**Air-cooled spindle motor for a CNC router**

**Who and why**
- For a maker of mid-size CNC routers whose customers cut wood, plastics and light aluminium.
- They want a spindle that bolts on and runs without water or compressed air.
- 3,000 a year; a middle-priced product.

**Performance**
- At least 2 kW at the cutter, continuously, in air up to 40 °C.
- At least 15,000 rpm under that load.
- Cutting forces at the front of the collet nut: 250 N sideways, 150 N along the axis either way.
- Runout in the collet taper 0.02 mm at most; balance grade G2.5 as assembled.

**Tools**
- Customers keep their ER20 collets (ISO 15488), for shanks of 1 to 13 mm.
- Changed by hand with the router's 30 mm and 21 mm spanners, at up to 70 N·m.

**Fit on the router**
- Flat carriage face, 46 mm from the spindle axis.
- Six M6 screws, entering 9 mm: two rows 30 mm apart, pitch 45 mm.
- Two 5 mm dowels in line with one row, 10 mm ahead of its first screw and 20 mm behind its last.
- At most 330 mm long with the nut, 95 mm wide, and 165 mm high from the carriage face with the cable's latch open.
- 8 kg at most.

**Electrical**
- The router's inverter gives three phases, 220 V, up to 400 Hz and 10 A. It has an input for a PTC temperature sensor.
- The cable ends in a size 3A rectangular plug: five poles and earth, 21 × 21 mm insert. Its hood has 3 mm pegs, 3.5 mm behind the rim, for a latch on the spindle.

**Surroundings and safety**
- Fine dust and chips all day; IP50 for the motor's inside.
- No opening over 6 mm towards moving parts, the tool end aside.
- No greasing by the customer.

**Design reasoning**

**What the inverter and the cable allow**

The cutter needs 2 kW above 15,000 rpm. An induction motor suits this inverter and needs no position sensor. With four poles, 400 Hz gives only 12,000 rpm, so it has two. At 300 Hz the field turns at 18,000 rpm, and I rate the motor at 2.2 kW: 2,200 / 1,885 rad/s = 1.17 N·m.

The rotor is 35.4 mm across and 100 mm long. That torque asks for a shear of 1.17 / (2 × 98 cm³), about 6 kPa, on its surface, which is modest for an air-cooled machine. The air gap is 0.3 mm a side. Each phase has 54 turns of three 0.71 mm wires. At 7.8 A the copper carries 7.8 / 1.19 = 6.6 A/mm². The flux is 127 V / (4.44 × 300 × 54) = 1.8 mWb. Half of it passes through each side of the 6.35 mm stator yoke, at about 1.4 T.

The rotor cage is die-cast A380, which fills the slots and end rings readily but conducts much less well than pure aluminium. Slip and rotor heat rise with it. Even a tenth of slip leaves 16,200 rpm, where 2.2 kW takes 1.3 N·m, so the speed allows it. Loaded speed and rotor temperature go on the test list; too hot a rotor needs a cage of purer aluminium.

The plug has five poles. Three feed the motor and two go to a PTC thermistor on the end winding. None is left for a separate electric fan, so the fan sits on the shaft. The price is weak cooling at low speed.

**Heat out, dust out**

Blowing air through the motor would cool the copper directly, but it would also carry wood dust over it, against IP50. I keep the motor's room closed and lead the air through four ducts in the corners of a rectangular housing. The fan draws from the rear, away from the chips. The cowl turns the air forward, and it leaves beside the nose. The ducts total about 1,150 mm² even where the front flange laps over them.

I budget 500 W of losses. An estimated 20 l/s would warm by 500 / (0.020 × 1.2 × 1,005) = 21 K. But the ducts' walls, about 0.05 m² at some 80 W/m²K, would stand 500 / (0.05 × 80) = 125 K above that air, and the thermistor trips at 130 °C. The ducts need fins; then all these figures need a heat run.

The housing is one section along its whole length, so it is extruded in 6063-T6. A casting with 1° of draft would lose 3 mm a side over 174.5 mm, while the wall between duct and stator is only 4 mm. The extrusion is sawn, its mounting pads are milled, and then the three bores and the front face are cut in one holding. The bores step down from 70.5 to 70 to 68 mm, so the stator drops in from the front against a shoulder.

The stator is 0.085 to 0.134 mm tight when cold. Heating the housing by 130 K opens it by 0.21 mm, enough to drop the stator in. If both later run 100 K above room temperature, the fit loses 0.077 mm, leaving 0.008 mm at worst. Nothing is left at the thermistor's 130 °C, so the fit must be tighter.

**A shaft pushed from the side**

One angular contact bearing at each end with a spring between would be simple. A 150 N pull on the cutter would then move the shaft unless the spring always pushed harder than that. I use a matched pair of 7005C bearings back to back at the front, with a light 100 N preload. They fix the shaft both ways. At the rear a 6002 slides in its seat under a 60 N wave spring, so the shaft can grow. All are greased for life.

The side load acts 80 mm ahead of the middle of the pair, and the bearings stand 181.5 mm apart. The rear one carries 250 × 80 / 181.5 = 110 N and the front pair 360 N. The highest bending stress is in the 19.4 mm relief just ahead of the rotor seat: 110 N × 143.5 mm / 721 mm³ = 22 MPa. Tripled for notch and press fit, 66 MPa is well below 42CrMo4's fatigue strength of about 400 MPa; stiffness is what I watch. Taken as a 20 mm bar, the shaft bows about 0.03 mm between its bearings, a tenth of the air gap. The nose gives about 0.08 mm, most of it from that same length.

A locknut clamps the inner rings and a threaded cap clamps the outer rings. The cap stops 0.4 mm short of the front seat, so the force goes through the bearings. Two spacers ground to equal length keep the preload that was ground into the pair.

A rubbing lip seal would heat and wear at this speed. Instead the locknut turns inside the cap in three steps, 0.2 mm clear a side, and throws dust outward.

**Tool end and balance**

The socket, thread and collet follow the ER20 standard. The shaft's 21 mm flats lie between the collet nut and the locknut, 9 mm long. At 70 N·m a spanner presses with 70,000 / 6.3 = 11 kN on half of each flat, 42 mm², or 265 MPa on average and about twice that at the edges. The shaft is quenched and tempered, which lets it bear about 750 MPa, then nitrided.

The nut needs an off-centre lip to pull the collet out, and an off-centre room beside it balances that lip. Nut, fan and rotor are each balanced alone. The spindle, still without collet and nut, is then trimmed in two planes with four M3 set screws in each locknut, swapped for longer or shorter ones. The rear ones sit in the rim, in reach with the fan on.

**The other pieces**

Seats, cap and locknuts are turned from C45; 3,000 a year does not call for forging tools. The cores are stamped electrical steel. Fan and cowl are moulded in PA6-GF30, the fan over an aluminium hub that takes the clamping. The connector base is die-cast zinc with a strip steel latch. It sits on top and faces rearward, so the cable runs back along the spindle and leaves the fan's inlet free. Bearings, collet, contact insert, thermistor, plug seal and screws are bought.

**Order of assembly**

The wound stator goes into the hot housing. The leads come up through the top, and the earth screw, gasket, connector base and insert follow. The shaft with its rotor, front seat, bearings, cap and locknut is built as a cartridge. It slides in from the front, since the 35.4 mm rotor passes the 36 mm stator bore. Rear seat, spring, bearing, locknut and fan follow. The rotor is trimmed, then cowl, latch, labels, collet and nut go on.

**Check against the brief**

- 2 kW continuous at 40 °C: likely missed as drawn, by the duct sum; to be tested with fins. Rated 2.2 kW.
- 15,000 rpm under load: to be tested; 16,200 rpm at a tenth of slip.
- 250 N sideways: met for strength, 22 MPa at worst. The nose gives about 0.08 mm, which will show in heavy cuts; unless the router's maker can allow that, the shaft must be thicker.
- 150 N along the axis: met alone; with the rear spring's 60 N the pair takes 210 N, and at 100 N preload both bearings stay loaded to about 280 N. A heavy side load at the same time will unload some of the balls; the preload for both must be worked out.
- Runout 0.02 mm and G2.5: to be tested on each spindle, the runout in the bare taper and the balance with collet and nut on; I aim for 0.01 mm runout.
- ER20 collets and both spanners: met if the 21 mm spanner is 8 to 9 mm thick, to fit the flats and load them evenly; 70 N·m by the working above. I have to ask its thickness; a thicker one needs longer flats.
- Size: met, at 299 mm long, 82 mm wide and 148 mm high at the top of the latch's swing.
- 8 kg: met, at an estimated 7 kg.
- Carriage: met. The M6 threads are 10 mm deep, and the drilled holes stop 1.6 mm from the stator's bore, so longer screws must not be used.
- Inverter: 300 Hz and 220 V met; 7.8 A to be tested against 10 A.
- Cable plug and latch: met in size; the latch's grip is to be tested.
- No water or compressed air: met.
- IP50: to be tested. The labyrinth is meant for dust, not coolant; the rear has only the 6002's non-contact seals.
- Openings: met, 4.5 mm at the grille's widest. The ducts' front mouths are wider, but they run 7 mm outside the fan's circle, and the fan is 187 mm further back.
- No greasing: not shown; the grease's life at 18,000 rpm must be calculated.
- Middle price: not costed. The ground bearing pair and its selected fit are likely to weigh most.

One more point is open: the warm exhaust leaves beside the nose and will stir dust near the cut. If the router's dust hood can't cope, the ducts' mouths need deflectors.

design.py (build123d, millimetres) builds the pieces and their assembly, and ends with product, the parts list, where each made piece names the folder of its shop programs. Its other words: bodies: what moves as one, the first standing still; joins: how the copies of a body hold; joints: a tree, each at 0 in the pose drawn; after: joints that move first; holds_by: the pair that keeps a setting, or hand, or load; flexible: thin and springy; stops: copies that meet at the end of a range; order: each copy with the way it comes from, and how far; show: about six seconds of the product at work; stands: false if it is held, hung or bolted down; mounted: what a wall, door or bench holds; comes_out: pulls right out; part_of: the larger machine; in_place: wound, tied or threaded where it sits; yearly: how many are made in a year; spec: the ratings, loads, sizes and flows of such a product; harnesses: wires and cables with their ends, holds and runs, cut to length; tolerances: datums, sizes and fits that matter, by piece. Part 1 of 2:

FILE: design.py
"""Square air-cooled router spindle: 2.2 kW, 18,000 rpm, 220 V, 300 Hz, ER20."""
from math import cos, radians, sin, sqrt, tan

from build123d import *


# Names that end in _X are stations along the axis, from the housing's front face rearward.
# A turned step is (diameter, station where it ends, chamfer at its start, chamfer at its end).

# Housing
WIDTH, HEIGHT, LENGTH, AXIS_H, CORNER_R = 82, 92.5, 174.5, 46, 2
TOP = HEIGHT - AXIS_H
MIDDLE = HEIGHT / 2 - AXIS_H
BAND_W, BAND_DEPTH = 34, 0.8
RELIEF_W, RELIEF_DEPTH = 16, 0.5  # between the two mounting pads
DUCT_WALL, DUCT_FROM, DUCT_R, DUCT_RIBS = 2.5, (21, 22), 39, (35.5, 38.5)  # inner walls
FRONT_BORE, STATOR_BORE, REAR_BORE = 70.5, 70, 68  # all bored from the front, in one chucking with the front face
CORE_X, CORE_L = 30, 100
MOUNT_HOLES = [(y, 37 + 45 * k) for y in (-15, 15) for k in range(3)]  # M6
DOWEL_HOLES, DOWEL = [(15, 27), (15, 147)], (5, 8, 9.5)  # H7: diameter, reamed depth, drilled depth
FRONT_SCREWS = [(y, z) for y in (-14.5, 14.5) for z in (-40, 40)]  # M5
REAR_SCREWS = [(y, z) for y in (-6, 6) for z in (-39, 39)]  # M4
COWL_SCREWS = [(y, z) for y in (-16, 16) for z in (-37.5, 37.5)]  # M4
PLUG_X, EAR_PITCH, M3_HOLE = 149, 30, 3.4  # size 3A rectangular connector
EAR_SCREWS = [(-EAR_PITCH / 2, PLUG_X), (EAR_PITCH / 2, PLUG_X)]  # M3
LEAD_HOLE, LEAD_D, GROMMET = (-2, 153), 11, (13, 1)
EARTH_SCREW, EARTH_SPOT, SPOT_DEPTH = (0, 141.5), 9, 0.4  # M4 on bare metal
TAPS = {3: (0.5, 7, 9), 4: (0.7, 12, 15), 5: (0.8, 15, 18), 6: (1, 10, 11.6)}  # pitch, thread depth, drilled depth
EARTH_TAP = (0.7, 6.5, 8.5)
HOUSING_BORE = [(FRONT_BORE, CORE_X - 1, 0.5, 0), (STATOR_BORE, CORE_X + CORE_L, 0.25, 0), (REAR_BORE, LENGTH, 0.3, 0.5)]

# Bearings, ISO 15: bore, outside, width, land of the inner ring, land of the outer ring; the outer ring takes in the balls and cage
FRONT_BEARING, REAR_BEARING = (25, 47, 12, 32, 40), (15, 32, 9, 20.4, 21)  # 7005C and 6002
BEARING_X, SPACER_L, REAR_BEARING_X = -23, 6, 169
SHOULDER_X = BEARING_X + 2 * FRONT_BEARING[2] + SPACER_L
INNER_SPACER, OUTER_SPACER, SPACER_EDGE = (25.03, 31), (41, 46.95), 0.3
PAIR_UNDER = 0.5  # a matched pair may be so much under its width (ISO 492); the spacers are left longer by what it lacks
SPRING_L, SPRING_T, SPRING_D = 2.5, 0.4, (26, 31.5)

# Front seat, cap and locknut
NOSE_D, SEAT_X, FLANGE_D, FLANGE_T = 75, -35, 80, 8
LUG_W, LUG_H, LUG_R, ROOT_R = 40, 91, 2, 3.2  # round roots
COUNTERBORE = (9, 5.2)
CAP_X, LOCK_X, CAP_THREAD, CAP_PITCH = -43, -48, 52, 1
GAP = 0.2  # a side, in the labyrinth: the locknut turns clear of the cap
SEAM = 0.4  # the cap stops on the outer rings, short of the seat
SEAT_BORE, SPIGOT = FRONT_BEARING[1] + 0.006, FRONT_BORE - 0.02
SEAT_END, COLLAR_D = SHOULDER_X + 3, 30
SEAT_OUT = [(NOSE_D, -FLANGE_T, 0.3, 0), (FLANGE_D, 0), (SPIGOT - 0.6, 2), (SPIGOT, SEAT_END, 0.3, 0.8)]
SEAT_IN = [(CAP_THREAD, -27), (CAP_THREAD + 0.5, -25), (SEAT_BORE, SHOULDER_X - 2, 0.5, 0),
           (SEAT_BORE + 0.8, SHOULDER_X), (OUTER_SPACER[0], SHOULDER_X + 0.6),
           (COLLAR_D + 2 * GAP, SEAT_END)]  # M52 x 1; the last step is a gap seal on the shaft's collar
LABYRINTH = [(48, -40), (43, -32), (36, -25)]  # inner steps
CAP_OUT = [(NOSE_D, SEAT_X - SEAM, 1, 0.3), (CAP_THREAD - 1.4, -33.3), (CAP_THREAD, -26.3, 0.7, 0.7), (46.97, BEARING_X, 0, 0.3)]  # thread and register
CAP_IN = [*[(d + 2 * GAP, end + 0.5) for d, end in LABYRINTH], (OUTER_SPACER[0], BEARING_X)]
LOCK_OUT = [(*LABYRINTH[0], 2, 0), LABYRINTH[1], LABYRINTH[2], (INNER_SPACER[1], BEARING_X, 0, 0.3)]
LOCK_HOLES, CAP_HOLES = (33, 3.5, 4), (62, 4, 4.5)  # for a pin spanner: circle, diameter, depth
TRIM_D, TRIM_L, FRONT_TRIM, REAR_TRIM = 3, 4, (0.5, 11, 13), (0.5, 5, 6)  # four set screws in each locknut, swapped for other lengths to trim the balance

# Shaft, with an ER20 socket to ISO 15488
SHAFT_X, SHAFT_END, ER_MOUTH, ER_ANGLE, ER_THREAD, ER_PITCH = -77, 196.5, 20, 8, 25, 1.5
REAR_THREAD, REAR_PITCH = 15, 1
SOCKET_D, SOCKET_DEPTH = 14, 42
TAPER_L = (ER_MOUTH - SOCKET_D) / 2 / tan(radians(ER_ANGLE))
FLATS, FLATS_X = 21, (-60.5, -51.5)
JOURNAL, REAR_JOURNAL = FRONT_BEARING[0] + 0.002, REAR_BEARING[0] + 0.005  # k5 behind; js4 in front, where the pair is picked to sit 0 to 0.003 tight and so keeps its light preload
ROTOR_BORE, HUB_BORE, HUB_FLATS = 20, 12, 10
FAN_SEAT, FAN_FLATS = HUB_BORE - 0.03, HUB_FLATS - 0.06
ROTOR_SEAT = ROTOR_BORE + 0.04
REAR_LOCK_X, FAN_X = REAR_BEARING_X + REAR_BEARING[2], 186.5
SHAFT_FRONT = [(ER_THREAD, -63, 1, 1.3), (22.4, -61.5), (23, -47.5, 0.3, 0), (ER_THREAD, -33, 1, 1), (23, -30),
               (JOURNAL, SHOULDER_X - 2, 1, 0.3), (JOURNAL - 0.6, SHOULDER_X), (COLLAR_D, 20, 0.3, 0.5)]
SHAFT_REAR = [(23, CORE_X, 0, 0.3), (ROTOR_SEAT - 0.6, CORE_X + 2), (ROTOR_SEAT, CORE_X + CORE_L + 1, 0.3, 0.5), (19, REAR_BEARING_X, 0, 0.3),
              (REAR_JOURNAL - 0.4, REAR_BEARING_X + 1), (REAR_JOURNAL, REAR_LOCK_X - 0.2, 0.2, 0.3), (13.5, REAR_LOCK_X + 2),
              (REAR_THREAD, FAN_X - 0.5, 0.75, 0.75), (FAN_SEAT, SHAFT_END, 0, 0.5)]
PILOT = FRONT_BEARING[0] + 0.02  # ground, to centre the front locknut on the journal
LOCK_IN = [(ER_THREAD, -34), (ER_THREAD + 0.5, -29), (PILOT, BEARING_X)]  # the front locknut runs on over the collet thread
END_TAP, END_CENTRE = (0.8, 13, 16.5), 6.5  # M5 in a centre hole

# ER20 collet and its type A nut
COLLET_L, COLLET_D, COLLET_CONE, COLLET_GROOVE, COLLET_GAUGE, SHANK = 31.5, 21, 4.8, (17.4, 2.8), 11.2, 6
COLLET_FACE = COLLET_D - 2 * COLLET_CONE * tan(radians(30))
NUT_X = SHAFT_X - COLLET_GAUGE
NUT_D, NUT_L, HEX, HEX_L = 34, 19.5, 30, 9
SEAT_L, LIP, NUT_RELIEF = 3.3, (5.1, 6.5), 9.5  # the lip lets the collet close by 1
LIP_D, LIP_OFFSET = 20.5, 1.25  # the collet's head springs through; the lip reaches 1.5 behind it
LIP_BORE = LIP_D - 2 * LIP_OFFSET
ROOM_D = 23.4  # before the lip, off centre the other way by as much as balances it
ROOM_OFFSET = LIP_OFFSET * (LIP_D / ROOM_D) ** 2 * (LIP[1] - LIP[0]) / (LIP[0] - SEAT_L) - 0.04  # the dimple takes the rest
NUT_OUT, SEAT_D = [(NUT_D, NUT_L, 2, 0.6)], COLLET_FACE + 2 * SEAT_L * tan(radians(30))
DIMPLE_AT, DIMPLE_D = 15.5, 3  # the last correction, on the balancing machine
NUT_RUN = round(360 * (NUT_X + NUT_L - SHAFT_X) / ER_PITCH)  # degrees until it leaves the thread
SHAFT_TURN, NUT_TURN = 12, 42

# Motor: 18 slots and 16 bars
STATOR_D, STATOR_ID, AIR_GAP = STATOR_BORE + 0.1, 36, 0.3
SLOTS, SLOT_TOP, SLOT_CENTRE, SLOT_R, SLOT_MOUTH = 18, 19, 25.4, 3.3, 2
LINER_T, LINER_TOP, CUFF = 0.25, SLOT_TOP + 0.1, 2.5
WEDGE_CENTRE, WEDGE_END = 21.1, LINER_TOP + 3  # a U of the same paper: its back lies against the tooth tips, and its legs end 3 inside the liner
WEDGE_R = SLOT_R - LINER_T - (SLOT_CENTRE - WEDGE_CENTRE) * sin(radians(180 / SLOTS))
COIL_ID, COIL_OD, COIL_FROM, COIL_TO = 39.2, 64, 3, 17
ROTOR_D = STATOR_ID - 2 * AIR_GAP
BARS, SKEW, BAR_TOP, BAR_FOOT = 16, 360 / SLOTS, (15.1, 1.95), (13.6, 1.6)  # closed slots, skewed by one stator slot: centre and radius of each end
RING_ID, RING_OD, RING_L, RING_DRAFT = 23.6, 35, 8, (0.45, 0.25)
VOLTS, AMPS, WATTS = 220, 7.8, 2200
SENSOR, SENSOR_AT, LEADS_AT = (10, 3.5, 2.5), (-23, 12), (22.5, 13)

# Rear seat, locknut and fan
REAR_SEAT_X, REAR_FLANGE_D, REAR_LUG = REAR_BEARING_X - SPRING_L - 3, 74, (42, 85, 4)
REAR_SPIGOT, REAR_SEAT_BORE = REAR_BORE - 0.02, REAR_BEARING[1] + 0.015
REAR_END = LENGTH + REAR_LUG[2]
REAR_OUT = [(42, LENGTH - 6, 0.5, 0), (REAR_SPIGOT, LENGTH - 2, 0.8, 0.3), (REAR_SPIGOT - 0.6, LENGTH), (REAR_FLANGE_D, REAR_END)]
REAR_IN = [(20, REAR_BEARING_X - SPRING_L), (REAR_SEAT_BORE + 0.8, REAR_BEARING_X - 0.5), (REAR_SEAT_BORE, REAR_END, 0, 0.3)]
REAR_LOCK_OUT = [(19.5, REAR_LOCK_X + 0.5), (31, FAN_X, 0.3, 0.5)]
REAR_LOCK_HOLES = (23, 3.5, 4)
FRONT_TRIMS = [p * Rot(180, 0, 0) for p in PolarLocations(LOCK_HOLES[0] / 2, 4)]  # under the spanner holes
REAR_TRIMS = [Pos(0, 0, 4.5) * p * Rot(0, 90, 0) for p in PolarLocations(REAR_LOCK_OUT[1][0] / 2, 4, 45)]  # in the rim, in reach with the fan on
HUB_D, HUB_L, WASHER_T = 18, SHAFT_END - FAN_X + 0.2, 2  # the hub stands past the shaft's end, so that the screw clamps it
FAN_D, FAN_BACK, FAN_WALL, BLADES, BLADE_T, BLADE_H = 64, 0.5, 2, 8, 1.8, 16

# Cowl
COWL_L, COWL_WALL, DOME_R, COWL_STEP = 36.5, 2, 200, 0.3
COWL_TAPER, COWL_R, COWL_BAND = (3.6, 2.7), (2.5, 5), 2.5
GRILLE_D, GRILLE_SLOTS, GRILLE_SLOT, GRILLE_PITCH, GRILLE_RIB = 48, 8, 4, 6, 4
INLET_D, INLET_END = GRILLE_D + 2, FAN_X + BLADE_H + 1 - LENGTH  # a ring round the grille, 1 from the blades, keeps the air from circling back
BOSS_D, WELL_D, WELL_FLOOR = 10.8, 7.6, 2.5

# Connector: base, gasket, insert, seal and latch, about the middle between the two ears
GASKET_T, GASKET_FITTED = 1, 0.85
FOOT = [(-15, -12.6, 2), (0, -21.6, 5), (16, -12.6, 1), (16, 12.6, 1), (0, 21.6, 5), (-15, 12.6, 2)]
FOOT_T, BASE_W, BASE_H, BASE_FRONT, BASE_REAR, BASE_LEAN, BASE_R, BASE_WALL = 2.5, 24.2, 26.5, -14, 26, 2.5, 3, 2
CHAMBER_END, SOCKET, SOCKET_H, RETAINER, SINK_D = 11, 21.2, 13.6, 14, 5.6  # the insert is 21 x 21
GASKET_WINDOW = [(-11.8, -10, 1.5), (CHAMBER_END, -10, 1.5), (CHAMBER_END, 10, 1.5), (-11.8, 10, 1.5)]
PIVOT, PIVOT_BOSS, PIVOT_SPAN, PIN_D = (20, 14.6), 8, 28, 3
INSERT_BACK, INSERT_W, INSERT_L, EARTH_WEB = 18, 21, 16.5, 1
SEAL_W, SEAL_T, SEAL_GRIP = 23.8, 3, 0.25  # on the base's mouth, under the rim of the plug's hood; it grips the insert by 0.25 a side
CONTACTS = {"U": (6.5, 3), "V": (-6.5, 3), "W": (6.5, -5.5), "T1": (0, -5.5), "T2": (-6.5, -5.5), "PE": (0, 3)}
LATCH_T, LATCH_W, LATCH_R, BRIDGE, BRIDGE_H, EYE_D = 1.2, 28.6, 1.8, (11, 19.5), 15.5, 3.3
TAB_W, TAB_FLAT, TAB_R, TAB_ANGLE, TAB_L, TAB_CORNER = 14, 0.6, 8, 70, 5, 3
# A size 3A hood has pegs of 3 on its axis, 3.5 behind its rim. They ride over the hooks' noses, which squeeze the seal by 0.8, into pockets that hold it at 0.5.
HOOK = [(5, 0.5, 2), (14, 0.5, 1.5), (12.6, -3.6, 5), (11.5, -9, 0.6), (13.2, -8, 2), (17.5, -3, 6)]
CHEEK = [(BRIDGE[0], BRIDGE_H - LATCH_R, 0), (BRIDGE[0], 12, 1), (-5, 5.5, 7), (-5, -5, 4.5), (5, -5, 3), *HOOK, (BRIDGE[1], 3, 10), (BRIDGE[1], BRIDGE_H - LATCH_R, 0)]
LATCH_DROP, LATCH_SWING = 51.5, 138  # with no plug, the latch lies this far past shut; its whole swing

# Labels, blank
LABEL_T, LABEL_R, RATING_LABEL, RATING_X, ARROW_LABEL, ARROW_X = 0.15, 0.5, (46, 78), 105, (7, 23), 6.5

ON_FLOOR = (Align.CENTER, Align.CENTER, Align.MIN)


def steps(start, rows, bore=False):
    """The (diameter, z) corners of turned steps; z = 0 at station start."""
    corners, z, way = [], 0, 2 if bore else -2
    for k, (d, end, *chamfers) in enumerate(rows):
        first, last = chamfers or (0, 0)
        near = [row[0] for row in rows[max(k - 1, 0):k + 2]]
        foot = [next((n for n in near if c and abs(d + way * c - n) < 0.1), d + way * c) for c in (first, last)]  # a chamfer runs out on its neighbour
        for corner in [(foot[0], z), (d, z + first), (d, end - start - last), (foot[1], end - start)]:
            if corner not in corners:
                corners.append(corner)
        z = end - start
    return corners


def half_section(outside, inside=None):
    """The face between two lists of (diameter, z), to revolve about Z."""
    inside = inside or [(0, z) for d, z in (outside[0], outside[-1]) if d]
    with BuildSketch(Plane.XZ) as half:
        Polygon(*[(d / 2, z) for d, z in outside + inside[::-1]], align=None)
    return half.sketch


def rounded(corners):
    """A polygon of (x, y, corner radius)."""
    with BuildSketch() as shape:
        Polygon(*[c[:2] for c in corners], align=None)
        for x, y, r in corners:
            if r:
                fillet(shape.vertices().sort_by_distance((x, y, 0))[0], r)
    return shape.sketch


def tapped(d, pitch, thread, drilled):
    """A blind tapped or reamed hole, from z = 0 down."""
    core = d - pitch
    with BuildPart() as hole:
        revolve(half_section([(0, -drilled - 0.18 * core), (core, -drilled), (core, -thread), (d, -thread), (d, 0)]), Axis.Z)
    return hole.part


def ring(inner, outer, length, edge=0.0):
    with BuildPart() as part:
        revolve(half_section(steps(0, [(outer, length, edge, edge)]), steps(0, [(inner, length, edge, edge)], bore=True)), Axis.Z)
    return part.part


def banded(width, height, radius, depth):
    """The outline of housing and cowl: a rounded rectangle with a sunk band in each side."""
    with BuildSketch() as outline:
        with Locations((0, MIDDLE)):
            RectangleRounded(width, height, radius)
        with PolarLocations(width / 2, 2):
            Polygon((0, -BAND_W / 2), (0, BAND_W / 2), (-depth, BAND_W / 2 - 1), (-depth, 1 - BAND_W / 2), align=None, mode=Mode.SUBTRACT)
    return outline.sketch


def housing_section(bore, pad_stock=0.0):
    with BuildSketch() as ducts:
        with Locations((0, MIDDLE)):
            Rectangle(WIDTH - 2 * DUCT_WALL, HEIGHT - 2 * DUCT_WALL)
        Rectangle(2 * DUCT_FROM[0], HEIGHT, mode=Mode.SUBTRACT)
        Rectangle(WIDTH, 2 * DUCT_FROM[1], mode=Mode.SUBTRACT)
        Circle(DUCT_R, mode=Mode.SUBTRACT)
        fillet(ducts.vertices(), 1)
        with GridLocations(2 * DUCT_RIBS[0], 2 * DUCT_FROM[1], 2, 2):
            Circle(1, mode=Mode.SUBTRACT)
        with GridLocations(2 * DUCT_FROM[0], 2 * DUCT_RIBS[1], 2, 2):
            Circle(1, mode=Mode.SUBTRACT)
    with BuildSketch() as section:
        add(banded(WIDTH, HEIGHT, CORNER_R, BAND_DEPTH))
        with Locations((0, -AXIS_H)):
            if pad_stock:
                Rectangle(WIDTH - 2 * CORNER_R, 2 * pad_stock)
            Rectangle(RELIEF_W, 2 * RELIEF_DEPTH, mode=Mode.SUBTRACT)
        add(ducts.sketch, mode=Mode.SUBTRACT)
        Circle(bore / 2, mode=Mode.SUBTRACT)
    return section.sketch


def make_housing():
    top, base = Plane((0, TOP, 0), z_dir=(0, 1, 0)), Plane((0, -AXIS_H, 0), z_dir=(0, -1, 0))
    with BuildPart() as housing:
        extrude(housing_section(REAR_BORE), LENGTH, dir=(0, 0, 1))
        revolve(half_section(steps(0, HOUSING_BORE, bore=True)), Axis.Z, mode=Mode.SUBTRACT)
        with Locations(*[Pos(*p) * Rot(180, 0, 0) for p in FRONT_SCREWS]):
            add(tapped(5, *TAPS[5]), mode=Mode.SUBTRACT)
        with Locations(*[(*p, LENGTH) for p in REAR_SCREWS + COWL_SCREWS]):
            add(tapped(4, *TAPS[4]), mode=Mode.SUBTRACT)
        with Locations(*[Pos(y, 0, x) * base.location for y, x in MOUNT_HOLES]):
            add(tapped(6, *TAPS[6]), mode=Mode.SUBTRACT)
        with Locations(*[Pos(y, 0, x) * base.location for y, x in DOWEL_HOLES]):
            add(tapped(DOWEL[0], 0.2, *DOWEL[1:]), mode=Mode.SUBTRACT)
        with Locations(*[Pos(y, 0, x) * top.location for y, x in EAR_SCREWS]):
            add(tapped(3, *TAPS[3]), mode=Mode.SUBTRACT)
        with Locations(Pos(EARTH_SCREW[0], 0, EARTH_SCREW[1]) * top.location):
            add(tapped(4, *EARTH_TAP), mode=Mode.SUBTRACT)
            Hole(EARTH_SPOT / 2, SPOT_DEPTH)
        with Locations(Pos(LEAD_HOLE[0], 0, LEAD_HOLE[1]) * top.location):
            CounterBoreHole(LEAD_D / 2, GROMMET[0] / 2, GROMMET[1], TOP / 2)
    return housing.part


def flange(d, lug_w, lug_h, root=ROOT_R):
    """A disc with a lug above and below."""
    with BuildSketch() as outline:
        Circle(d / 2)
        RectangleRounded(lug_w, lug_h, LUG_R)
        fillet([v for v in outline.vertices() if abs(abs(v.X) - lug_w / 2) < 0.01 and abs(Vector(v).length - d / 2) < 0.01], root)
    return outline.sketch


def make_front_seat():
    face = -FLANGE_T - SEAT_X
    with BuildPart() as seat:
        revolve(half_section(steps(SEAT_X, SEAT_OUT)), Axis.Z)
        with BuildSketch(Plane.XY.offset(face)):
            add(flange(FLANGE_D, LUG_W, LUG_H))
        extrude(amount=FLANGE_T)
        revolve(half_section(steps(SEAT_X, SEAT_IN, bore=True)), Axis.Z, mode=Mode.SUBTRACT)
        with Locations(*[Pos(*p, face) * Rot(180, 0, 0) for p in FRONT_SCREWS]):
            CounterBoreHole(5.5 / 2, COUNTERBORE[0] / 2, COUNTERBORE[1], FLANGE_T)
    return seat.part


def make_front_cap():
    circle, d, depth = CAP_HOLES
    with BuildPart() as cap:
        revolve(half_section(steps(CAP_X, CAP_OUT), steps(CAP_X, CAP_IN, bore=True)), Axis.Z)
        with PolarLocations(circle / 2, 2):
            Hole(d / 2, depth)
    return cap.part


def make_front_locknut():
    _, d, depth = LOCK_HOLES
    with BuildPart() as nut:
        revolve(half_section(steps(LOCK_X, LOCK_OUT), steps(LOCK_X, LOCK_IN, bore=True)), Axis.Z)
        with Locations(*FRONT_TRIMS):
            add(tapped(TRIM_D, *FRONT_TRIM), mode=Mode.SUBTRACT)
            Hole(d / 2, depth)
    return nut.part


def make_inner_spacer():
    return ring(*INNER_SPACER, SPACER_L, SPACER_EDGE)


def make_outer_spacer():
    return ring(*OUTER_SPACER, SPACER_L, SPACER_EDGE)


def make_shaft():
    length = SHAFT_END - SHAFT_X
    socket = [(ER_MOUTH, 0), (SOCKET_D, TAPER_L), (SOCKET_D, SOCKET_DEPTH), (0, SOCKET_DEPTH + 0.18 * SOCKET_D)]
    with BuildPart() as shaft:
        revolve(half_section(steps(SHAFT_X, SHAFT_FRONT + SHAFT_REAR)), Axis.Z)
        revolve(half_section(socket), Axis.Z, mode=Mode.SUBTRACT)
        for across, (start, end) in (FLATS, FLATS_X), (FAN_FLATS, (FAN_X - 0.5, SHAFT_END)):
            with Locations(*[(0, side * (across / 2 + 2), start - SHAFT_X) for side in (-1, 1)]):
                Box(20, 4, end - start, align=ON_FLOOR, mode=Mode.SUBTRACT)
        with Locations((0, 0, length)):
            add(tapped(5, *END_TAP), mode=Mode.SUBTRACT)
            CounterSinkHole(1, END_CENTRE / 2, 5, 60)
    return shaft.part


def make_collet_nut():
    inside = [(COLLET_FACE, 0), (SEAT_D, SEAT_L), (SEAT_D, LIP[0]), (LIP_BORE - 0.1, LIP[0]), (LIP_BORE - 0.1, LIP[1]),
              (ER_THREAD + 0.5, LIP[1]), (ER_THREAD + 0.5, NUT_RELIEF), (ER_THREAD, NUT_RELIEF), (ER_THREAD, NUT_L)]
    with BuildPart() as nut:
        revolve(half_section(steps(0, NUT_OUT), inside), Axis.Z)
        with Locations((0, -LIP_OFFSET, LIP[0])):
            Cylinder(LIP_D / 2, LIP[1] - LIP[0], align=ON_FLOOR, mode=Mode.SUBTRACT)
        with Locations((0, ROOM_OFFSET, SEAT_L)):
            Cylinder(ROOM_D / 2, LIP[0] - SEAT_L, align=ON_FLOOR, mode=Mode.SUBTRACT)
        with BuildSketch(Plane.YZ):
            Polygon((HEX / 2, 0), (HEX / 2 + 3, 0), (HEX / 2 + 3, HEX_L + 3), (HEX / 2, HEX_L), align=None)
        flat = extrude(amount=NUT_D / 2, both=True, mode=Mode.PRIVATE)
        with PolarLocations(0, 6):
            add(flat, mode=Mode.SUBTRACT)
        with Locations(Plane((0, NUT_D / 2, DIMPLE_AT), z_dir=(0, -1, 0))):
            Cone(DIMPLE_D / 2, 0, DIMPLE_D / 2 * tan(radians(30)), align=ON_FLOOR, mode=Mode.SUBTRACT)
    return nut.part


def slot(inset, top):
    """A stator slot on +X, between parallel teeth, with a round bottom."""
    r, a = SLOT_R - inset, radians(180 / SLOTS)
    narrow, x, y = (r - (SLOT_CENTRE - top) * sin(a)) / cos(a), SLOT_CENTRE - r * sin(a), r * cos(a)
    with BuildSketch() as shape:
        with BuildLine():
            Polyline((x, y), (top, narrow), (top, -narrow), (x, -y))
            ThreePointArc((x, -y), (SLOT_CENTRE + r, 0), (x, y))
        make_face()
    return shape.sketch


def make_stator_core(stock=0.0):
    with BuildPart() as core:
        with BuildSketch():
            Circle(STATOR_D / 2 + stock)
            Circle(STATOR_ID / 2 - stock, mode=Mode.SUBTRACT)
            with PolarLocations(0, SLOTS):
                add(slot(0, SLOT_TOP), mode=Mode.SUBTRACT)
            with PolarLocations(STATOR_ID / 2, SLOTS):
                Rectangle(4, SLOT_MOUTH, mode=Mode.SUBTRACT)
        extrude(amount=CORE_L)
    return core.part


def make_slot_liner():
    with BuildPart() as liner:
        with BuildSketch():
            add(slot(0, LINER_TOP))
            add(slot(LINER_T, SLOT_TOP), mode=Mode.SUBTRACT)
        extrude(amount=CORE_L + 2 * CUFF)
    return liner.part


def pear(small, large):
    """Two circles on X, each a centre and a radius, with the tangents between them."""
    lean = (large[1] - small[1]) / (large[0] - small[0])
    (x0, y0), (x1, y1) = [(x - r * lean, r * sqrt(1 - lean**2)) for x, r in (small, large)]
    with BuildSketch() as shape:
        with BuildLine():
            Line((x0, y0), (x1, y1))
            ThreePointArc((x1, y1), (large[0] + large[1], 0), (x1, -y1))
            Line((x1, -y1), (x0, -y0))
            ThreePointArc((x0, -y0), (small[0] - small[1], 0), (x0, y0))
        make_face()
    return shape.sketch


def wedged_slot(inset):
    """The slot inside its liner, closed by the wedge's round back."""
    return pear((WEDGE_CENTRE, WEDGE_R - inset), (SLOT_CENTRE, SLOT_R - LINER_T - inset))


def make_slot_wedge():
    with BuildPart() as wedge:
        with BuildSketch():
            add(wedged_slot(0))
            add(wedged_slot(LINER_T), mode=Mode.SUBTRACT)
            split(bisect_by=Plane.YZ.offset(WEDGE_END), keep=Keep.BOTTOM)
        extrude(amount=CORE_L + 2 * CUFF)
    return wedge.part


def make_winding():
    # The room that the coils fill, with their phase separators and lacing
    with BuildSketch() as coil_side:
        add(slot(LINER_T, WEDGE_END))
        add(wedged_slot(LINER_T))
    with BuildPart() as winding:
        with BuildSketch(Plane.XY.offset(-COIL_TO / 2)):
            with PolarLocations(0, SLOTS):
                add(coil_side.sketch)
        extrude(amount=CORE_L + COIL_TO)
        with BuildSketch(Plane.XZ):
            with Locations(((COIL_ID + COIL_OD) / 4, CORE_L / 2)):
                with GridLocations(0, CORE_L + COIL_FROM + COIL_TO, 1, 2):
                    RectangleRounded((COIL_OD - COIL_ID) / 2, COIL_TO - COIL_FROM, 2)
        revolve(axis=Axis.Z)
    return winding.part


def rotor_bar():
    """A pear-shaped bar, twisted along the core."""
    return Solid.extrude_linear_with_rotation(pear(BAR_FOOT, BAR_TOP).face(), (0, 0, 0), (0, 0, CORE_L), SKEW)


def make_rotor_core(stock=0.0):
    bar = rotor_bar()
    with BuildPart() as core:
        add(ring(ROTOR_BORE - 2 * stock, ROTOR_D + 2 * stock, CORE_L))
        with PolarLocations(0, BARS):
            add(bar, mode=Mode.SUBTRACT)
    return core.part


def make_rotor_cage():
    bar = rotor_bar()
    with BuildPart() as cage:
        revolve(half_section([(RING_OD, 0), (RING_OD - 2 * RING_DRAFT[1], -RING_L)], [(RING_ID, 0), (RING_ID + 2 * RING_DRAFT[0], -RING_L)]), Axis.Z)
        mirror(about=Plane.XY.offset(CORE_L / 2))
        with PolarLocations(0, BARS):
            add(bar)
    return cage.part


def make_rear_seat():
    with BuildPart() as seat:
        revolve(half_section(steps(REAR_SEAT_X, REAR_OUT)), Axis.Z)
        with BuildSketch(Plane.XY.offset(LENGTH - REAR_SEAT_X)):
            add(flange(REAR_FLANGE_D, *REAR_LUG[:2]))
        extrude(amount=REAR_LUG[2])
        revolve(half_section(steps(REAR_SEAT_X, REAR_IN, bore=True)), Axis.Z, mode=Mode.SUBTRACT)
        with Locations(*[(*p, REAR_END - REAR_SEAT_X) for p in REAR_SCREWS + COWL_SCREWS]):
            Hole(4.5 / 2, REAR_LUG[2])
    return seat.part


def make_rear_locknut():
    circle, d, depth = REAR_LOCK_HOLES
    with BuildPart() as nut:
        revolve(half_section(steps(REAR_LOCK_X, REAR_LOCK_OUT), steps(REAR_LOCK_X, [(REAR_THREAD, FAN_X)])), Axis.Z)
        with Locations((0, 0, FAN_X - REAR_LOCK_X)):
            with PolarLocations(circle / 2, 4):
                Hole(d / 2, depth)
        with Locations(*REAR_TRIMS):
            add(tapped(TRIM_D, *REAR_TRIM), mode=Mode.SUBTRACT)
    return nut.part


def hub_bore():
    with BuildSketch() as bore:
        Circle(HUB_BORE / 2)
        Rectangle(2 * HUB_BORE, HUB_FLATS, mode=Mode.INTERSECT)
    return bore.sketch


def make_fan_hub():
    """Knurled outside; the fan is moulded over it."""
    with BuildPart() as hub:
        Cylinder(HUB_D / 2, HUB_L, align=ON_FLOOR)
        extrude(hub_bore(), HUB_L, mode=Mode.SUBTRACT)
    return hub.part


def make_fan():
    face, boss, top = FAN_BACK + FAN_WALL, HUB_D + 2 * FAN_WALL, HUB_L - FAN_BACK
    with BuildPart() as fan:
        revolve(half_section([(FAN_D, FAN_BACK), (FAN_D - 0.1, face), (boss + 2.4, face), (boss + 0.4, face + 1), (boss, top)],
                             [(HUB_D, FAN_BACK), (HUB_D, top)]), Axis.Z)
        with BuildSketch(Plane.XY.offset(face - 1)):
            with PolarLocations((FAN_D + HUB_D) / 4, BLADES):
                SlotOverall((FAN_D - HUB_D) / 2 - 1, BLADE_T)
        extrude(amount=BLADE_H - face + 1, taper=0.8)
    return fan.part


def cowl_body(inset):
    """The cowl as a solid, inset from its outside."""
    w, h = WIDTH - 2 * (COWL_STEP + inset), HEIGHT - 2 * (COWL_STEP + inset)
    with BuildPart() as body:
        with BuildSketch():
            add(banded(w, h, COWL_R[0] - inset, BAND_DEPTH))
        with BuildSketch(Plane.XY.offset(COWL_L)):
            add(banded(w - 2 * COWL_TAPER[0], h - 2 * COWL_TAPER[1], COWL_R[1] - inset, COWL_BAND))
        loft(ruled=True)
        with Locations((0, 0, COWL_L - DOME_R)):
            Sphere(DOME_R - inset, rotation=(0, 90, 0), mode=Mode.INTERSECT)
    return body.part


def cowl_room(grown=0.0):
    """The room in the cowl, round four screw bosses; grown reaches into the walls."""
    with BuildPart() as room:
        add(cowl_body(COWL_WALL - grown))
        with BuildSketch(Plane.XY.offset(REAR_LUG[2] + grown)):
            for y, z in COWL_SCREWS:
                with Locations((y, z * 1.15)):
                    SlotCenterToCenter(0.3 * abs(z), BOSS_D - 2 * grown, rotation=90)
        extrude(amount=COWL_L, taper=-0.8, mode=Mode.SUBTRACT)
    return room.part


def make_cowl():
    with BuildPart() as cowl:
        add(cowl_body(0))
        add(cowl_room(), mode=Mode.SUBTRACT)
        revolve(half_section([(INLET_D + 3, INLET_END), (INLET_D + 3.3, COWL_L - 2.5)], [(INLET_D, INLET_END), (INLET_D - 0.3, COWL_L - 2.5)]), Axis.Z)
        with Locations(*[(*p, REAR_LUG[2] + WELL_FLOOR) for p in COWL_SCREWS]):
            Cone(WELL_D / 2, WELL_D / 2 + 0.4, COWL_L, align=ON_FLOOR, mode=Mode.SUBTRACT)
            Hole(4.5 / 2, WELL_FLOOR)
        with BuildSketch(Plane.XY.offset(COWL_L - 6)):
            for y in [(k + 0.5 - GRILLE_SLOTS / 2) * GRILLE_PITCH for k in range(GRILLE_SLOTS)]:
                length = sqrt((GRILLE_D - GRILLE_SLOT) ** 2 / 4 - y**2) + (GRILLE_SLOT - GRILLE_RIB) / 2
                with Locations(*[(side * (length + GRILLE_RIB) / 2, y) for side in (-1, 1)]):
                    SlotOverall(length, GRILLE_SLOT)
        extrude(amount=7, taper=-2, mode=Mode.SUBTRACT)
    return cowl.part


def base_chamber():
    """The room for the leads, open below."""
    height = SOCKET_H + SOCKET / 2
    with BuildPart() as chamber:
        for z, front, half in (0, BASE_FRONT + BASE_WALL, 10.4), (height, BASE_FRONT + BASE_WALL + BASE_LEAN, 9.8):
            with BuildSketch(Plane.XY.offset(z)):
                add(rounded([(front, -half, 1.5), (CHAMBER_END, -half, 0), (CHAMBER_END, half, 0), (front, half, 1.5)]))
        loft(ruled=True)
    return chamber.part


def base_socket():
    """The seat of the contact insert, open to the rear."""
    with BuildPart() as socket:
        with BuildSketch(Plane.YZ.offset(CHAMBER_END)):
            with Locations((0, SOCKET_H)):
                RectangleRounded(SOCKET, SOCKET, 2)
        extrude(amount=BASE_REAR - CHAMBER_END, taper=-0.6)
    return socket.part


def ear_hole():
    with BuildPart() as hole:
        revolve(half_section([(M3_HOLE - 0.1, 0), (M3_HOLE, FOOT_T - (SINK_D - M3_HOLE) / 2), (SINK_D, FOOT_T)]), Axis.Z)
    return hole.part


def cast_base():
    with BuildPart() as base:
        for z, front, half in (0, BASE_FRONT, BASE_W / 2), (BASE_H, BASE_FRONT + BASE_LEAN, BASE_W / 2 - 0.3):
            with BuildSketch(Plane.XY.offset(z)):
                Polygon((front, -half), (BASE_REAR, -half), (BASE_REAR, half), (front, half), align=None)
        loft(ruled=True)
        fillet([e for e in base.edges() if e.center().Z > 1 and e.center().X < BASE_REAR - 1], BASE_R)
        extrude(rounded(FOOT), FOOT_T, dir=(0, 0, 1), taper=2)
        with BuildSketch(Plane.XZ):
            with Locations(PIVOT):
                Circle(PIVOT_BOSS / 2)
            Polygon((PIVOT[0] - PIVOT_BOSS / 2 - 0.5, 0), (PIVOT[0] + PIVOT_BOSS / 2 + 0.5, 0), (PIVOT[0] + PIVOT_BOSS / 2, PIVOT[1]),
                    (PIVOT[0] - PIVOT_BOSS / 2, PIVOT[1]), align=None)
        bosses = extrude(amount=PIVOT_SPAN, both=True, mode=Mode.PRIVATE)
        with BuildSketch(Plane.YZ):
            Trapezoid(PIVOT_SPAN + 0.2, BASE_H, 89.2, align=(Align.CENTER, Align.MIN))
        add(bosses & extrude(amount=BASE_REAR, mode=Mode.PRIVATE))
        add(base_chamber(), mode=Mode.SUBTRACT)
        add(base_socket(), mode=Mode.SUBTRACT)
        with Locations(*[(0, y, 0) for y, _ in EAR_SCREWS]):
            add(ear_hole(), mode=Mode.SUBTRACT)
    return base.part


def make_connector_base():
    with BuildPart() as base:
        add(cast_base())
        with Locations(Plane((PIVOT[0], 0, PIVOT[1]), z_dir=(0, 1, 0))):
            Hole(PIN_D / 2, PIVOT_SPAN)
        with Locations((RETAINER, 0, BASE_H)):
            CounterSinkHole(M3_HOLE / 2, SINK_D / 2, 5, 90)
    return base.part


def make_gasket():
    with BuildPart() as gasket:
        with BuildSketch():
            add(rounded(FOOT))
            add(rounded(GASKET_WINDOW), mode=Mode.SUBTRACT)
            with GridLocations(0, EAR_PITCH, 1, 2):
                Circle(M3_HOLE / 2, mode=Mode.SUBTRACT)
        extrude(amount=GASKET_T)
    return gasket.part


def make_latch():
    """Shut, about its pivots: the hooks pass behind the pegs of the cable's plug."""
    half, root = LATCH_W / 2, BRIDGE[1] + TAB_FLAT
    with BuildPart() as latch:
        with BuildSketch(Plane.XZ.offset(half)):
            add(rounded(CHEEK))
            Circle(EYE_D / 2, mode=Mode.SUBTRACT)
        extrude(amount=LATCH_T)
        mirror(about=Plane.XZ)
        with BuildSketch(Plane.YZ.offset(BRIDGE[0])):
            RectangleRounded(LATCH_W + 2 * LATCH_T, 2 * (BRIDGE_H + LATCH_T), LATCH_R + LATCH_T)
            RectangleRounded(LATCH_W, 2 * BRIDGE_H, LATCH_R, mode=Mode.SUBTRACT)
            split(bisect_by=Plane.XZ.offset(LATCH_R - BRIDGE_H), keep=Keep.BOTTOM)
        extrude(amount=BRIDGE[1] - BRIDGE[0])
        with BuildSketch(Plane.XZ):
            with BuildLine():
                flat = Line((BRIDGE[1], BRIDGE_H + LATCH_T / 2), (root, BRIDGE_H + LATCH_T / 2))
                curl = JernArc(flat @ 1, flat % 1, TAB_R + LATCH_T / 2, TAB_ANGLE)
                PolarLine(curl @ 1, TAB_L, TAB_ANGLE)
            trace(line_width=LATCH_T)
        extrude(amount=TAB_W / 2, both=True)
        fillet(latch.edges().filter_by(lambda e: abs(e.length - LATCH_T) < 0.01).sort_by(Axis.Z)[-2:], TAB_CORNER)
    return latch.part


def label(size):
    with BuildPart() as film:
        with BuildSketch():
            RectangleRounded(*size, LABEL_R)
        extrude(amount=LABEL_T)
    return film.part


def make_rating_label():
    return label(RATING_LABEL)


def make_arrow_label():
    return label(ARROW_LABEL)


# Bought parts
def make_collet():
    groove, width = COLLET_GROOVE
    cone = [(ER_MOUTH + 2 * (COLLET_GAUGE - z) * tan(radians(ER_ANGLE)), z) for z in (COLLET_CONE + width, COLLET_L)]
    with BuildPart() as collet:
        revolve(half_section([(COLLET_FACE, 0), (COLLET_D, COLLET_CONE), (groove, COLLET_CONE), (groove, COLLET_CONE + width), *cone],
                             [(SHANK, 0), (SHANK, COLLET_L)]), Axis.Z)
        for z, turn in (-4, 0), (4, 30):
            with Locations((0, 0, z)):
                with PolarLocations(0, 3, turn, 180):
                    Box(COLLET_D + 1, 0.5, COLLET_L, align=ON_FLOOR, mode=Mode.SUBTRACT)
    return collet.part


def make_wave_spring():
    rise = (SPRING_L + 0.3 - SPRING_T) / 2
    rims = [Edge.make_spline([(d / 2 * cos(radians(a)), d / 2 * sin(radians(a)), rise * (1 + cos(radians(3 * a))) - 0.15)
                              for a in range(0, 360, 10)], periodic=True) for d in SPRING_D]
    return Solid.extrude(Face.make_surface_from_curves(*rims), (0, 0, SPRING_T))


def make_grommet():
    with BuildPart() as grommet:
        revolve(half_section(steps(0, [GROMMET, (LEAD_D + 0.2, 13, 0, 0.4)]), steps(0, [(LEAD_D - 2, 13, 0.4, 0.4)], bore=True)), Axis.Z)
    return grommet.part


def make_thermistor():
    with BuildPart() as sensor:
        with BuildSketch():
            SlotOverall(*SENSOR[:2])
        extrude(amount=SENSOR[2])
    return sensor.part


def make_contact_insert():
    """About the middle of its back, pins toward +Z."""
    with BuildPart() as insert:
        with BuildSketch():
            RectangleRounded(INSERT_W, INSERT_W, 2)
        extrude(amount=INSERT_L)
        with BuildSketch(Plane.XY.offset(INSERT_L)):
            RectangleRounded(INSERT_W - 2.5, INSERT_W - 2.5, 1.5)
            with Locations(*CONTACTS.values()):
                Circle(1, mode=Mode.SUBTRACT)
        extrude(amount=-9, mode=Mode.SUBTRACT)
        with Locations(CONTACTS["PE"]):
            Cylinder(1, INSERT_L, align=ON_FLOOR, mode=Mode.SUBTRACT)
    return insert.part


def make_earth_contact():
    """The insert's earth pin, in one with the lug that the retaining screw draws against the base: this earths the base."""
    with BuildPart() as contact:
        with Locations(CONTACTS["PE"]):
            Cylinder(1, INSERT_L, align=ON_FLOOR)
        with Locations((0, SOCKET / 2, 0)):
            Box(7, 5, INSERT_BACK - CHAMBER_END - 0.2, align=(Align.CENTER, Align.MAX, Align.MAX))
            Box(4, SOCKET / 2 - CONTACTS["PE"][1] + 2, EARTH_WEB, align=(Align.CENTER, Align.MAX, Align.MAX))
        with Locations(Plane((0, SOCKET / 2, RETAINER - INSERT_BACK), z_dir=(0, 1, 0))):
            Hole(3 / 2, 5)
    return contact.part


def make_plug_seal():
    """Stretched over the insert."""
    with BuildPart() as seal:
        with BuildSketch():
            RectangleRounded(SEAL_W, SEAL_W, 3.2)
            RectangleRounded(INSERT_W - 2 * SEAL_GRIP, INSERT_W - 2 * SEAL_GRIP, 2 - SEAL_GRIP, mode=Mode.SUBTRACT)
        extrude(amount=SEAL_T)
    return seal.part


def make_trim_screw():
    """ISO 4026."""
    with BuildPart() as screw:
        revolve(half_section([(0.77 * TRIM_D, -TRIM_L), (TRIM_D, 0.12 * TRIM_D - TRIM_L), (TRIM_D, 0)]), Axis.Z)
        with BuildSketch():
            RegularPolygon(TRIM_D / 4, 6, major_radius=False)
        extrude(amount=-1.5, mode=Mode.SUBTRACT)
    return screw.part


def cap_screw(d, length):
    """ISO 4762."""
    head, key = {4: (7, 3), 5: (8.5, 4)}[d]
    with BuildPart() as screw:
        revolve(half_section(steps(0, [(d, length, 0.12 * d, 0), (head, length + d, 0, 0.1 * d)])).moved(Pos(0, 0, -length)), Axis.Z)
        with BuildSketch(Plane.XY.offset(d)):
            RegularPolygon(key / 2, 6, major_radius=False)
        extrude(amount=-0.55 * d, mode=Mode.SUBTRACT)
    return screw.part


def cross_screw(d, length, sunk=False):
    """ISO 7045 pan head, or ISO 7046 countersunk."""
    head, high = {3: (5.6, 2.4), 4: (8, 3.1)}[d]
    crown = [(d, (d - head) / 2), (head, 0)] if sunk else [(d, 0), (head, 0), (head, 0.45 * high), (0.6 * head, high)]
    with BuildPart() as screw:
        revolve(half_section([(0.77 * d, -length), (d, 0.12 * d - length), *crown]), Axis.Z)
        with Locations((0, 0, crown[-1][1])):
            with PolarLocations(0, 2, 0, 180):
                Box(0.95 * d, 0.22 * d, 0.8 * d, mode=Mode.SUBTRACT)
    return screw.part


def make_pivot_pin():
    """ISO 8746 round-head grooved pin, 3 x 5."""
    with BuildPart() as pin:
        revolve(half_section([(PIN_D - 0.4, -5), (PIN_D + 0.04, -4.5), (PIN_D + 0.04, 0), (5.2, 0), (5.2, 1.9)]), Axis.Z)
        fillet(pin.edges().sort_by(Axis.Z)[-1], 1.6)
    return pin.part


def at(x, y=0.0, z=0.0, turn=0.0):
    """A place beside the axis, with its Z rearward and its Y up."""
    return Plane((x, y, AXIS_H + z), x_dir=(0, 1, 0), z_dir=(1, 0, 0)).location * Rot(0, 0, turn)

BASE_Z = HEIGHT + GASKET_FITTED
HINGE = (PLUG_X + PIVOT[0], 0, BASE_Z + PIVOT[1])
INSERT_X, INSERT_Z = PLUG_X + INSERT_BACK, BASE_Z + SOCKET_H
EARTH = (EARTH_SCREW[1], EARTH_SCREW[0], HEIGHT - SPOT_DEPTH)
COIL_X = CORE_X + CORE_L + COIL_TO

if __name__ == "__main__":
    bore, outside, width, inner_land, outer_land = FRONT_BEARING
    front_inner, front_outer = ring(bore, inner_land, width, 0.3), ring(inner_land + 0.6, outside, width, 0.3)
    bore, outside, width, inner_land, outer_land = REAR_BEARING
    rear_inner, rear_outer = ring(bore, inner_land, width, 0.3), ring(outer_land, outside, width, 0.3)
    pair = [at(BEARING_X), at(SHOULDER_X - FRONT_BEARING[2])]
    slots = [at(CORE_X - CUFF, turn=k * 360 / SLOTS) for k in range(SLOTS)]
    trims = [at(LOCK_X) * p * Pos(0, 0, -LOCK_HOLES[2] - 0.5) for p in FRONT_TRIMS] + [at(REAR_LOCK_X) * p * Pos(0, 0, -0.3) for p in REAR_TRIMS]
    liner, wedge, trim, pin = make_slot_liner(), make_slot_wedge(), make_trim_screw(), make_pivot_pin()
    m5x16, m4x12, m4x16, m3x8 = cap_screw(5, 16), cap_screw(4, 12), cap_screw(4, 16), cross_screw(3, 8, sunk=True)
    assembly = Compound(children=[
        at(0) * make_housing(),  # Housing-1
        at(CORE_X) * make_stator_core(),  # Stator core-1
        *[place * liner for place in slots],  # Slot liner
        *[place * wedge for place in slots],  # Slot wedge
        at(CORE_X) * make_winding(),  # Winding-1
        at(COIL_X, *SENSOR_AT, 62) * make_thermistor(),  # Thermistor-1
        at(SHAFT_X, turn=SHAFT_TURN) * make_shaft(),  # Shaft-1
        at(CORE_X) * make_rotor_core(),  # Rotor core-1
        at(CORE_X) * make_rotor_cage(),  # Rotor cage-1
        at(SEAT_X) * make_front_seat(),  # Front seat-1
        *[place * front_inner for place in pair],  # Front bearing inner ring
        *[place * front_outer for place in pair],  # Front bearing outer ring
        at(BEARING_X + FRONT_BEARING[2]) * make_inner_spacer(),  # Inner spacer-1
        at(BEARING_X + FRONT_BEARING[2]) * make_outer_spacer(),  # Outer spacer-1
        at(CAP_X) * make_front_cap(),  # Front cap-1
        at(LOCK_X) * make_front_locknut(),  # Front locknut-1
        *[at(COUNTERBORE[1] - FLANGE_T, *p) * Rot(180, 0, 0) * m5x16 for p in FRONT_SCREWS],  # Front screw
        at(NUT_X, turn=NUT_TURN) * make_collet(),  # Collet-1
        at(NUT_X, turn=NUT_TURN) * make_collet_nut(),  # Collet nut-1
        at(REAR_SEAT_X) * make_rear_seat(),  # Rear seat-1
        *[at(REAR_END, *p) * m4x12 for p in REAR_SCREWS],  # Rear screw
        at(REAR_BEARING_X - SPRING_L) * make_wave_spring(),  # Wave spring-1
        at(REAR_BEARING_X) * rear_inner,  # Rear bearing inner ring-1
        at(REAR_BEARING_X) * rear_outer,  # Rear bearing outer ring-1
        at(REAR_LOCK_X) * make_rear_locknut(),  # Rear locknut-1
        at(FAN_X, turn=SHAFT_TURN) * make_fan_hub(),  # Fan hub-1
        at(FAN_X, turn=SHAFT_TURN) * make_fan(),  # Fan-1
        at(FAN_X + HUB_L) * ring(5.3, 15, WASHER_T),  # Fan washer-1
        at(FAN_X + HUB_L + WASHER_T) * cap_screw(5, 12),  # Fan screw-1
        *[place * trim for place in trims],  # Trim screw
        at(LENGTH) * make_cowl(),  # Cowl-1
        *[at(REAR_END + WELL_FLOOR, *p) * m4x16 for p in COWL_SCREWS],  # Cowl screw
        Pos(*LEAD_HOLE[::-1], HEIGHT) * Rot(180, 0, 0) * make_grommet(),  # Grommet-1
        Pos(EARTH) * ring(4.3, 8, 0.5),  # Toothed washer-1
        Pos(EARTH) * Pos(0, 0, 1.3) * cross_screw(4, 6),  # Earth screw-1
        Pos(PLUG_X, 0, HEIGHT) * make_gasket(),  # Gasket-1
        Pos(PLUG_X, 0, BASE_Z) * make_connector_base(),  # Connector base-1
        *[Pos(x, y, BASE_Z + FOOT_T) * m3x8 for y, x in EAR_SCREWS],  # Base screw
        at(INSERT_X, 0, INSERT_Z - AXIS_H) * make_contact_insert(),  # Contact insert-1
        at(INSERT_X, 0, INSERT_Z - AXIS_H) * make_earth_contact(),  # Earth contact-1
        at(PLUG_X + BASE_REAR, 0, INSERT_Z - AXIS_H) * make_plug_seal(),  # Plug seal-1
        Pos(PLUG_X + RETAINER, 0, BASE_Z + BASE_H) * cross_screw(3, 6, sunk=True),  # Retaining screw-1
        Pos(HINGE) * Rot(0, LATCH_DROP, 0) * make_latch(),  # Latch-1
        *[Pos(HINGE) * Rot(tilt, 0, 0) * Pos(0, 0, LATCH_W / 2 + LATCH_T + 0.1) * pin for tilt in (-90, 90)],  # Pivot pin
        Pos(RATING_X, 0, HEIGHT) * make_rating_label(),  # Rating label-1
        Pos(ARROW_X, 0, HEIGHT) * make_arrow_label(),  # Arrow label-1
    ])


def copies(name, count):
    return [f"{name}-{k + 1}" for k in range(count)]


def made(name, material, finish, **more):
    return {name: {"folder": name.lower().replace(" ", "_"), "material": material, "finish": finish, **more}}


def thread(male, d, pitch, start, end):
    return {"male": male, "d": d, "pitch": pitch, "from": [0, 0, start], "to": [0, 0, end]}


def put(names, way, travel):
    return {"put": [names] if isinstance(names, str) else names, "from": way, "travel": travel}


def contacts(on, x, *names):
    pins = {n: [x, CONTACTS[n][0], INSERT_Z + CONTACTS[n][1]] for n in names}
    return {"on": on, "by": "screw", "at": [sum(v) / len(names) for v in zip(*pins.values())], "out": FRONT, "pins": pins}


def sealed(y):
    """Leads bedded in silicone in the grommet."""
    return {"by": "glue", "on": "Grommet-1", "at": [LEAD_HOLE[1], LEAD_HOLE[0] + y, HEIGHT - 6], "along": UP}


FRONT, REAR, UP = [-1, 0, 0], [1, 0, 0], [0, 0, 1]
LINERS, WEDGES = copies("Slot liner", SLOTS), copies("Slot wedge", SLOTS)
TRIMS = copies("Trim screw", 8)
INNER, OUTER = copies("Front bearing inner ring", 2), copies("Front bearing outer ring", 2)
ANGULAR = {"bought": "angular contact ball bearing 7005C P4, 25 x 47 x 12, greased, matched back to back", "material": "bearing steel 100Cr6", "finish": "steel"}
ON_STATOR, ON_JOURNAL = [STATOR_D / 2, 0, CORE_L / 2], [JOURNAL / 2, 0, BEARING_X - SHAFT_X]
INSERT = {"bought": "size 3A male contact insert, 5 poles and earth, 16 A 400 V"}

product = {
    "name": "Air-cooled CNC router spindle, 2.2 kW, ER20",
    "yearly": 3000,
    "part_of": "CNC router",
    "stands": False,
    "mounted": ["Housing-1"],
    "pieces": {
        **made("Housing", "aluminium 6063-T6", "#d9d7cf anodised aluminium"),
        **made("Stator core", "electrical steel M270-35A", "steel"),
        **made("Slot liner", "aramid paper", "#e8dfc0 plastic"),
        **made("Slot wedge", "aramid paper", "#e8dfc0 plastic"),
        **made("Winding", "copper winding", "copper"),
        **made("Shaft", "alloy steel 42CrMo4", "steel", threads=[
            thread(True, ER_THREAD, ER_PITCH, 0, SHAFT_FRONT[0][1] - SHAFT_X), thread(True, ER_THREAD, ER_PITCH, SHAFT_FRONT[2][1] - SHAFT_X, SHAFT_FRONT[3][1] - SHAFT_X),
            thread(True, REAR_THREAD, REAR_PITCH, SHAFT_REAR[-3][1] - SHAFT_X, SHAFT_REAR[-2][1] - SHAFT_X)]),
        **made("Rotor core", "electrical steel M270-35A", "steel"),
        **made("Rotor cage", "aluminium A380", "aluminium"),
        **made("Front seat", "steel C45", "#8c8778 nickel", threads=[thread(False, CAP_THREAD, CAP_PITCH, 0, SEAT_IN[0][1] - SEAT_X)]),
        **made("Front cap", "steel C45", "#8c8778 nickel", threads=[thread(True, CAP_THREAD, CAP_PITCH, CAP_OUT[1][1] - CAP_X, CAP_OUT[2][1] - CAP_X)]),
        **made("Front locknut", "steel C45", "blackened steel", threads=[thread(False, ER_THREAD, ER_PITCH, 0, LOCK_IN[0][1] - LOCK_X)]),
        **made("Inner spacer", "bearing steel 100Cr6", "steel"),
        **made("Outer spacer", "bearing steel 100Cr6", "steel"),
        **made("Collet nut", "alloy steel 42CrMo4", "blackened steel", threads=[thread(False, ER_THREAD, ER_PITCH, NUT_RELIEF, NUT_L)]),
        **made("Rear seat", "steel C45", "blackened steel"),
        **made("Rear locknut", "steel C45", "blackened steel", threads=[thread(False, REAR_THREAD, REAR_PITCH, 0, FAN_X - REAR_LOCK_X)]),
        **made("Fan hub", "aluminium 6061-T6", "aluminium"),
        **made("Fan", "PA6-GF30", "black plastic"),
        **made("Cowl", "PA6-GF30", "#2b2d2c plastic"),
        **made("Connector base", "zinc", "#a9a9ad paint"),
        **made("Gasket", "rubber NBR", "black rubber"),
        **made("Latch", "steel C45", "zinc steel"),
        **made("Rating label", "polyester film", "#cfcfd2 plastic"),
        **made("Arrow label", "polyester film", "white plastic"),
        "Thermistor": {"bought": "PTC winding thermistor 130 C, DIN 44081", "material": "PBT-GF30", "finish": "blue plastic"},
        "Front bearing inner ring": {**ANGULAR, "grams": 28},
        "Front bearing outer ring": {**ANGULAR, "grams": 50},
        "Rear bearing inner ring": {"bought": "BEARING 6002"},  # class P5, with non-contact seals
        "Rear bearing outer ring": {"bought": "BEARING 6002"},
        "Wave spring": {"bought": "wave spring washer 26 x 31.5 x 0.4 for a 6002, free height 3.6, 60 N at 2.5", "material": "spring steel", "finish": "blackened steel", "flexible": True},
        "Collet": {"bought": "ER20 collet 6 mm, ISO 15488", "material": "spring steel", "finish": "steel"},
        "Contact insert": {**INSERT, "material": "PC V0", "finish": "#bdbcb4 plastic", "grams": 13},
        "Earth contact": {**INSERT, "material": "brass", "finish": "nickel", "grams": 3,
                          "threads": [{"male": False, "d": 3, "pitch": 0.5, "from": [0, SOCKET / 2, RETAINER - INSERT_BACK], "to": [0, SOCKET / 2 - 5, RETAINER - INSERT_BACK]}]},
        "Grommet": {"bought": "flanged rubber grommet 9 x 11 x 13", "material": "rubber NBR", "finish": "black rubber"},
        "Plug seal": {"bought": "size 3A connector seal", "material": "rubber NBR", "finish": "black rubber"},
        "Pivot pin": {"bought": "ISO 8746 round-head grooved pin 3 x 5", "material": "steel", "finish": "zinc steel"},
        "Retaining screw": {"bought": "ISO 7046 countersunk screw M3 x 6", "material": "steel", "finish": "zinc steel", "threads": [thread(True, 3, 0.5, -1.3, -6)]},
        "Toothed washer": {"bought": "DIN 6798 A serrated washer 4.3", "material": "spring steel", "finish": "zinc steel"},
        "Fan washer": {"bought": "DIN 7349 thick washer 5.3 x 15 x 2", "material": "steel", "finish": "zinc steel"},
        "Front screw": {"bought": "ISO4762 M5x16"},
        "Rear screw": {"bought": "ISO4762 M4x12"},
        "Cowl screw": {"bought": "ISO4762 M4x16"},
        "Fan screw": {"bought": "ISO4762 M5x12"},
        "Trim screw": {"bought": "ISO4026 M3x4"},
        "Base screw": {"bought": "ISO 7046 countersunk screw M3 x 8", "material": "steel", "finish": "zinc steel", "threads": [thread(True, 3, 0.5, -1.3, -8)]},
        "Earth screw": {"bought": "ISO7045 M4x6"},
    },
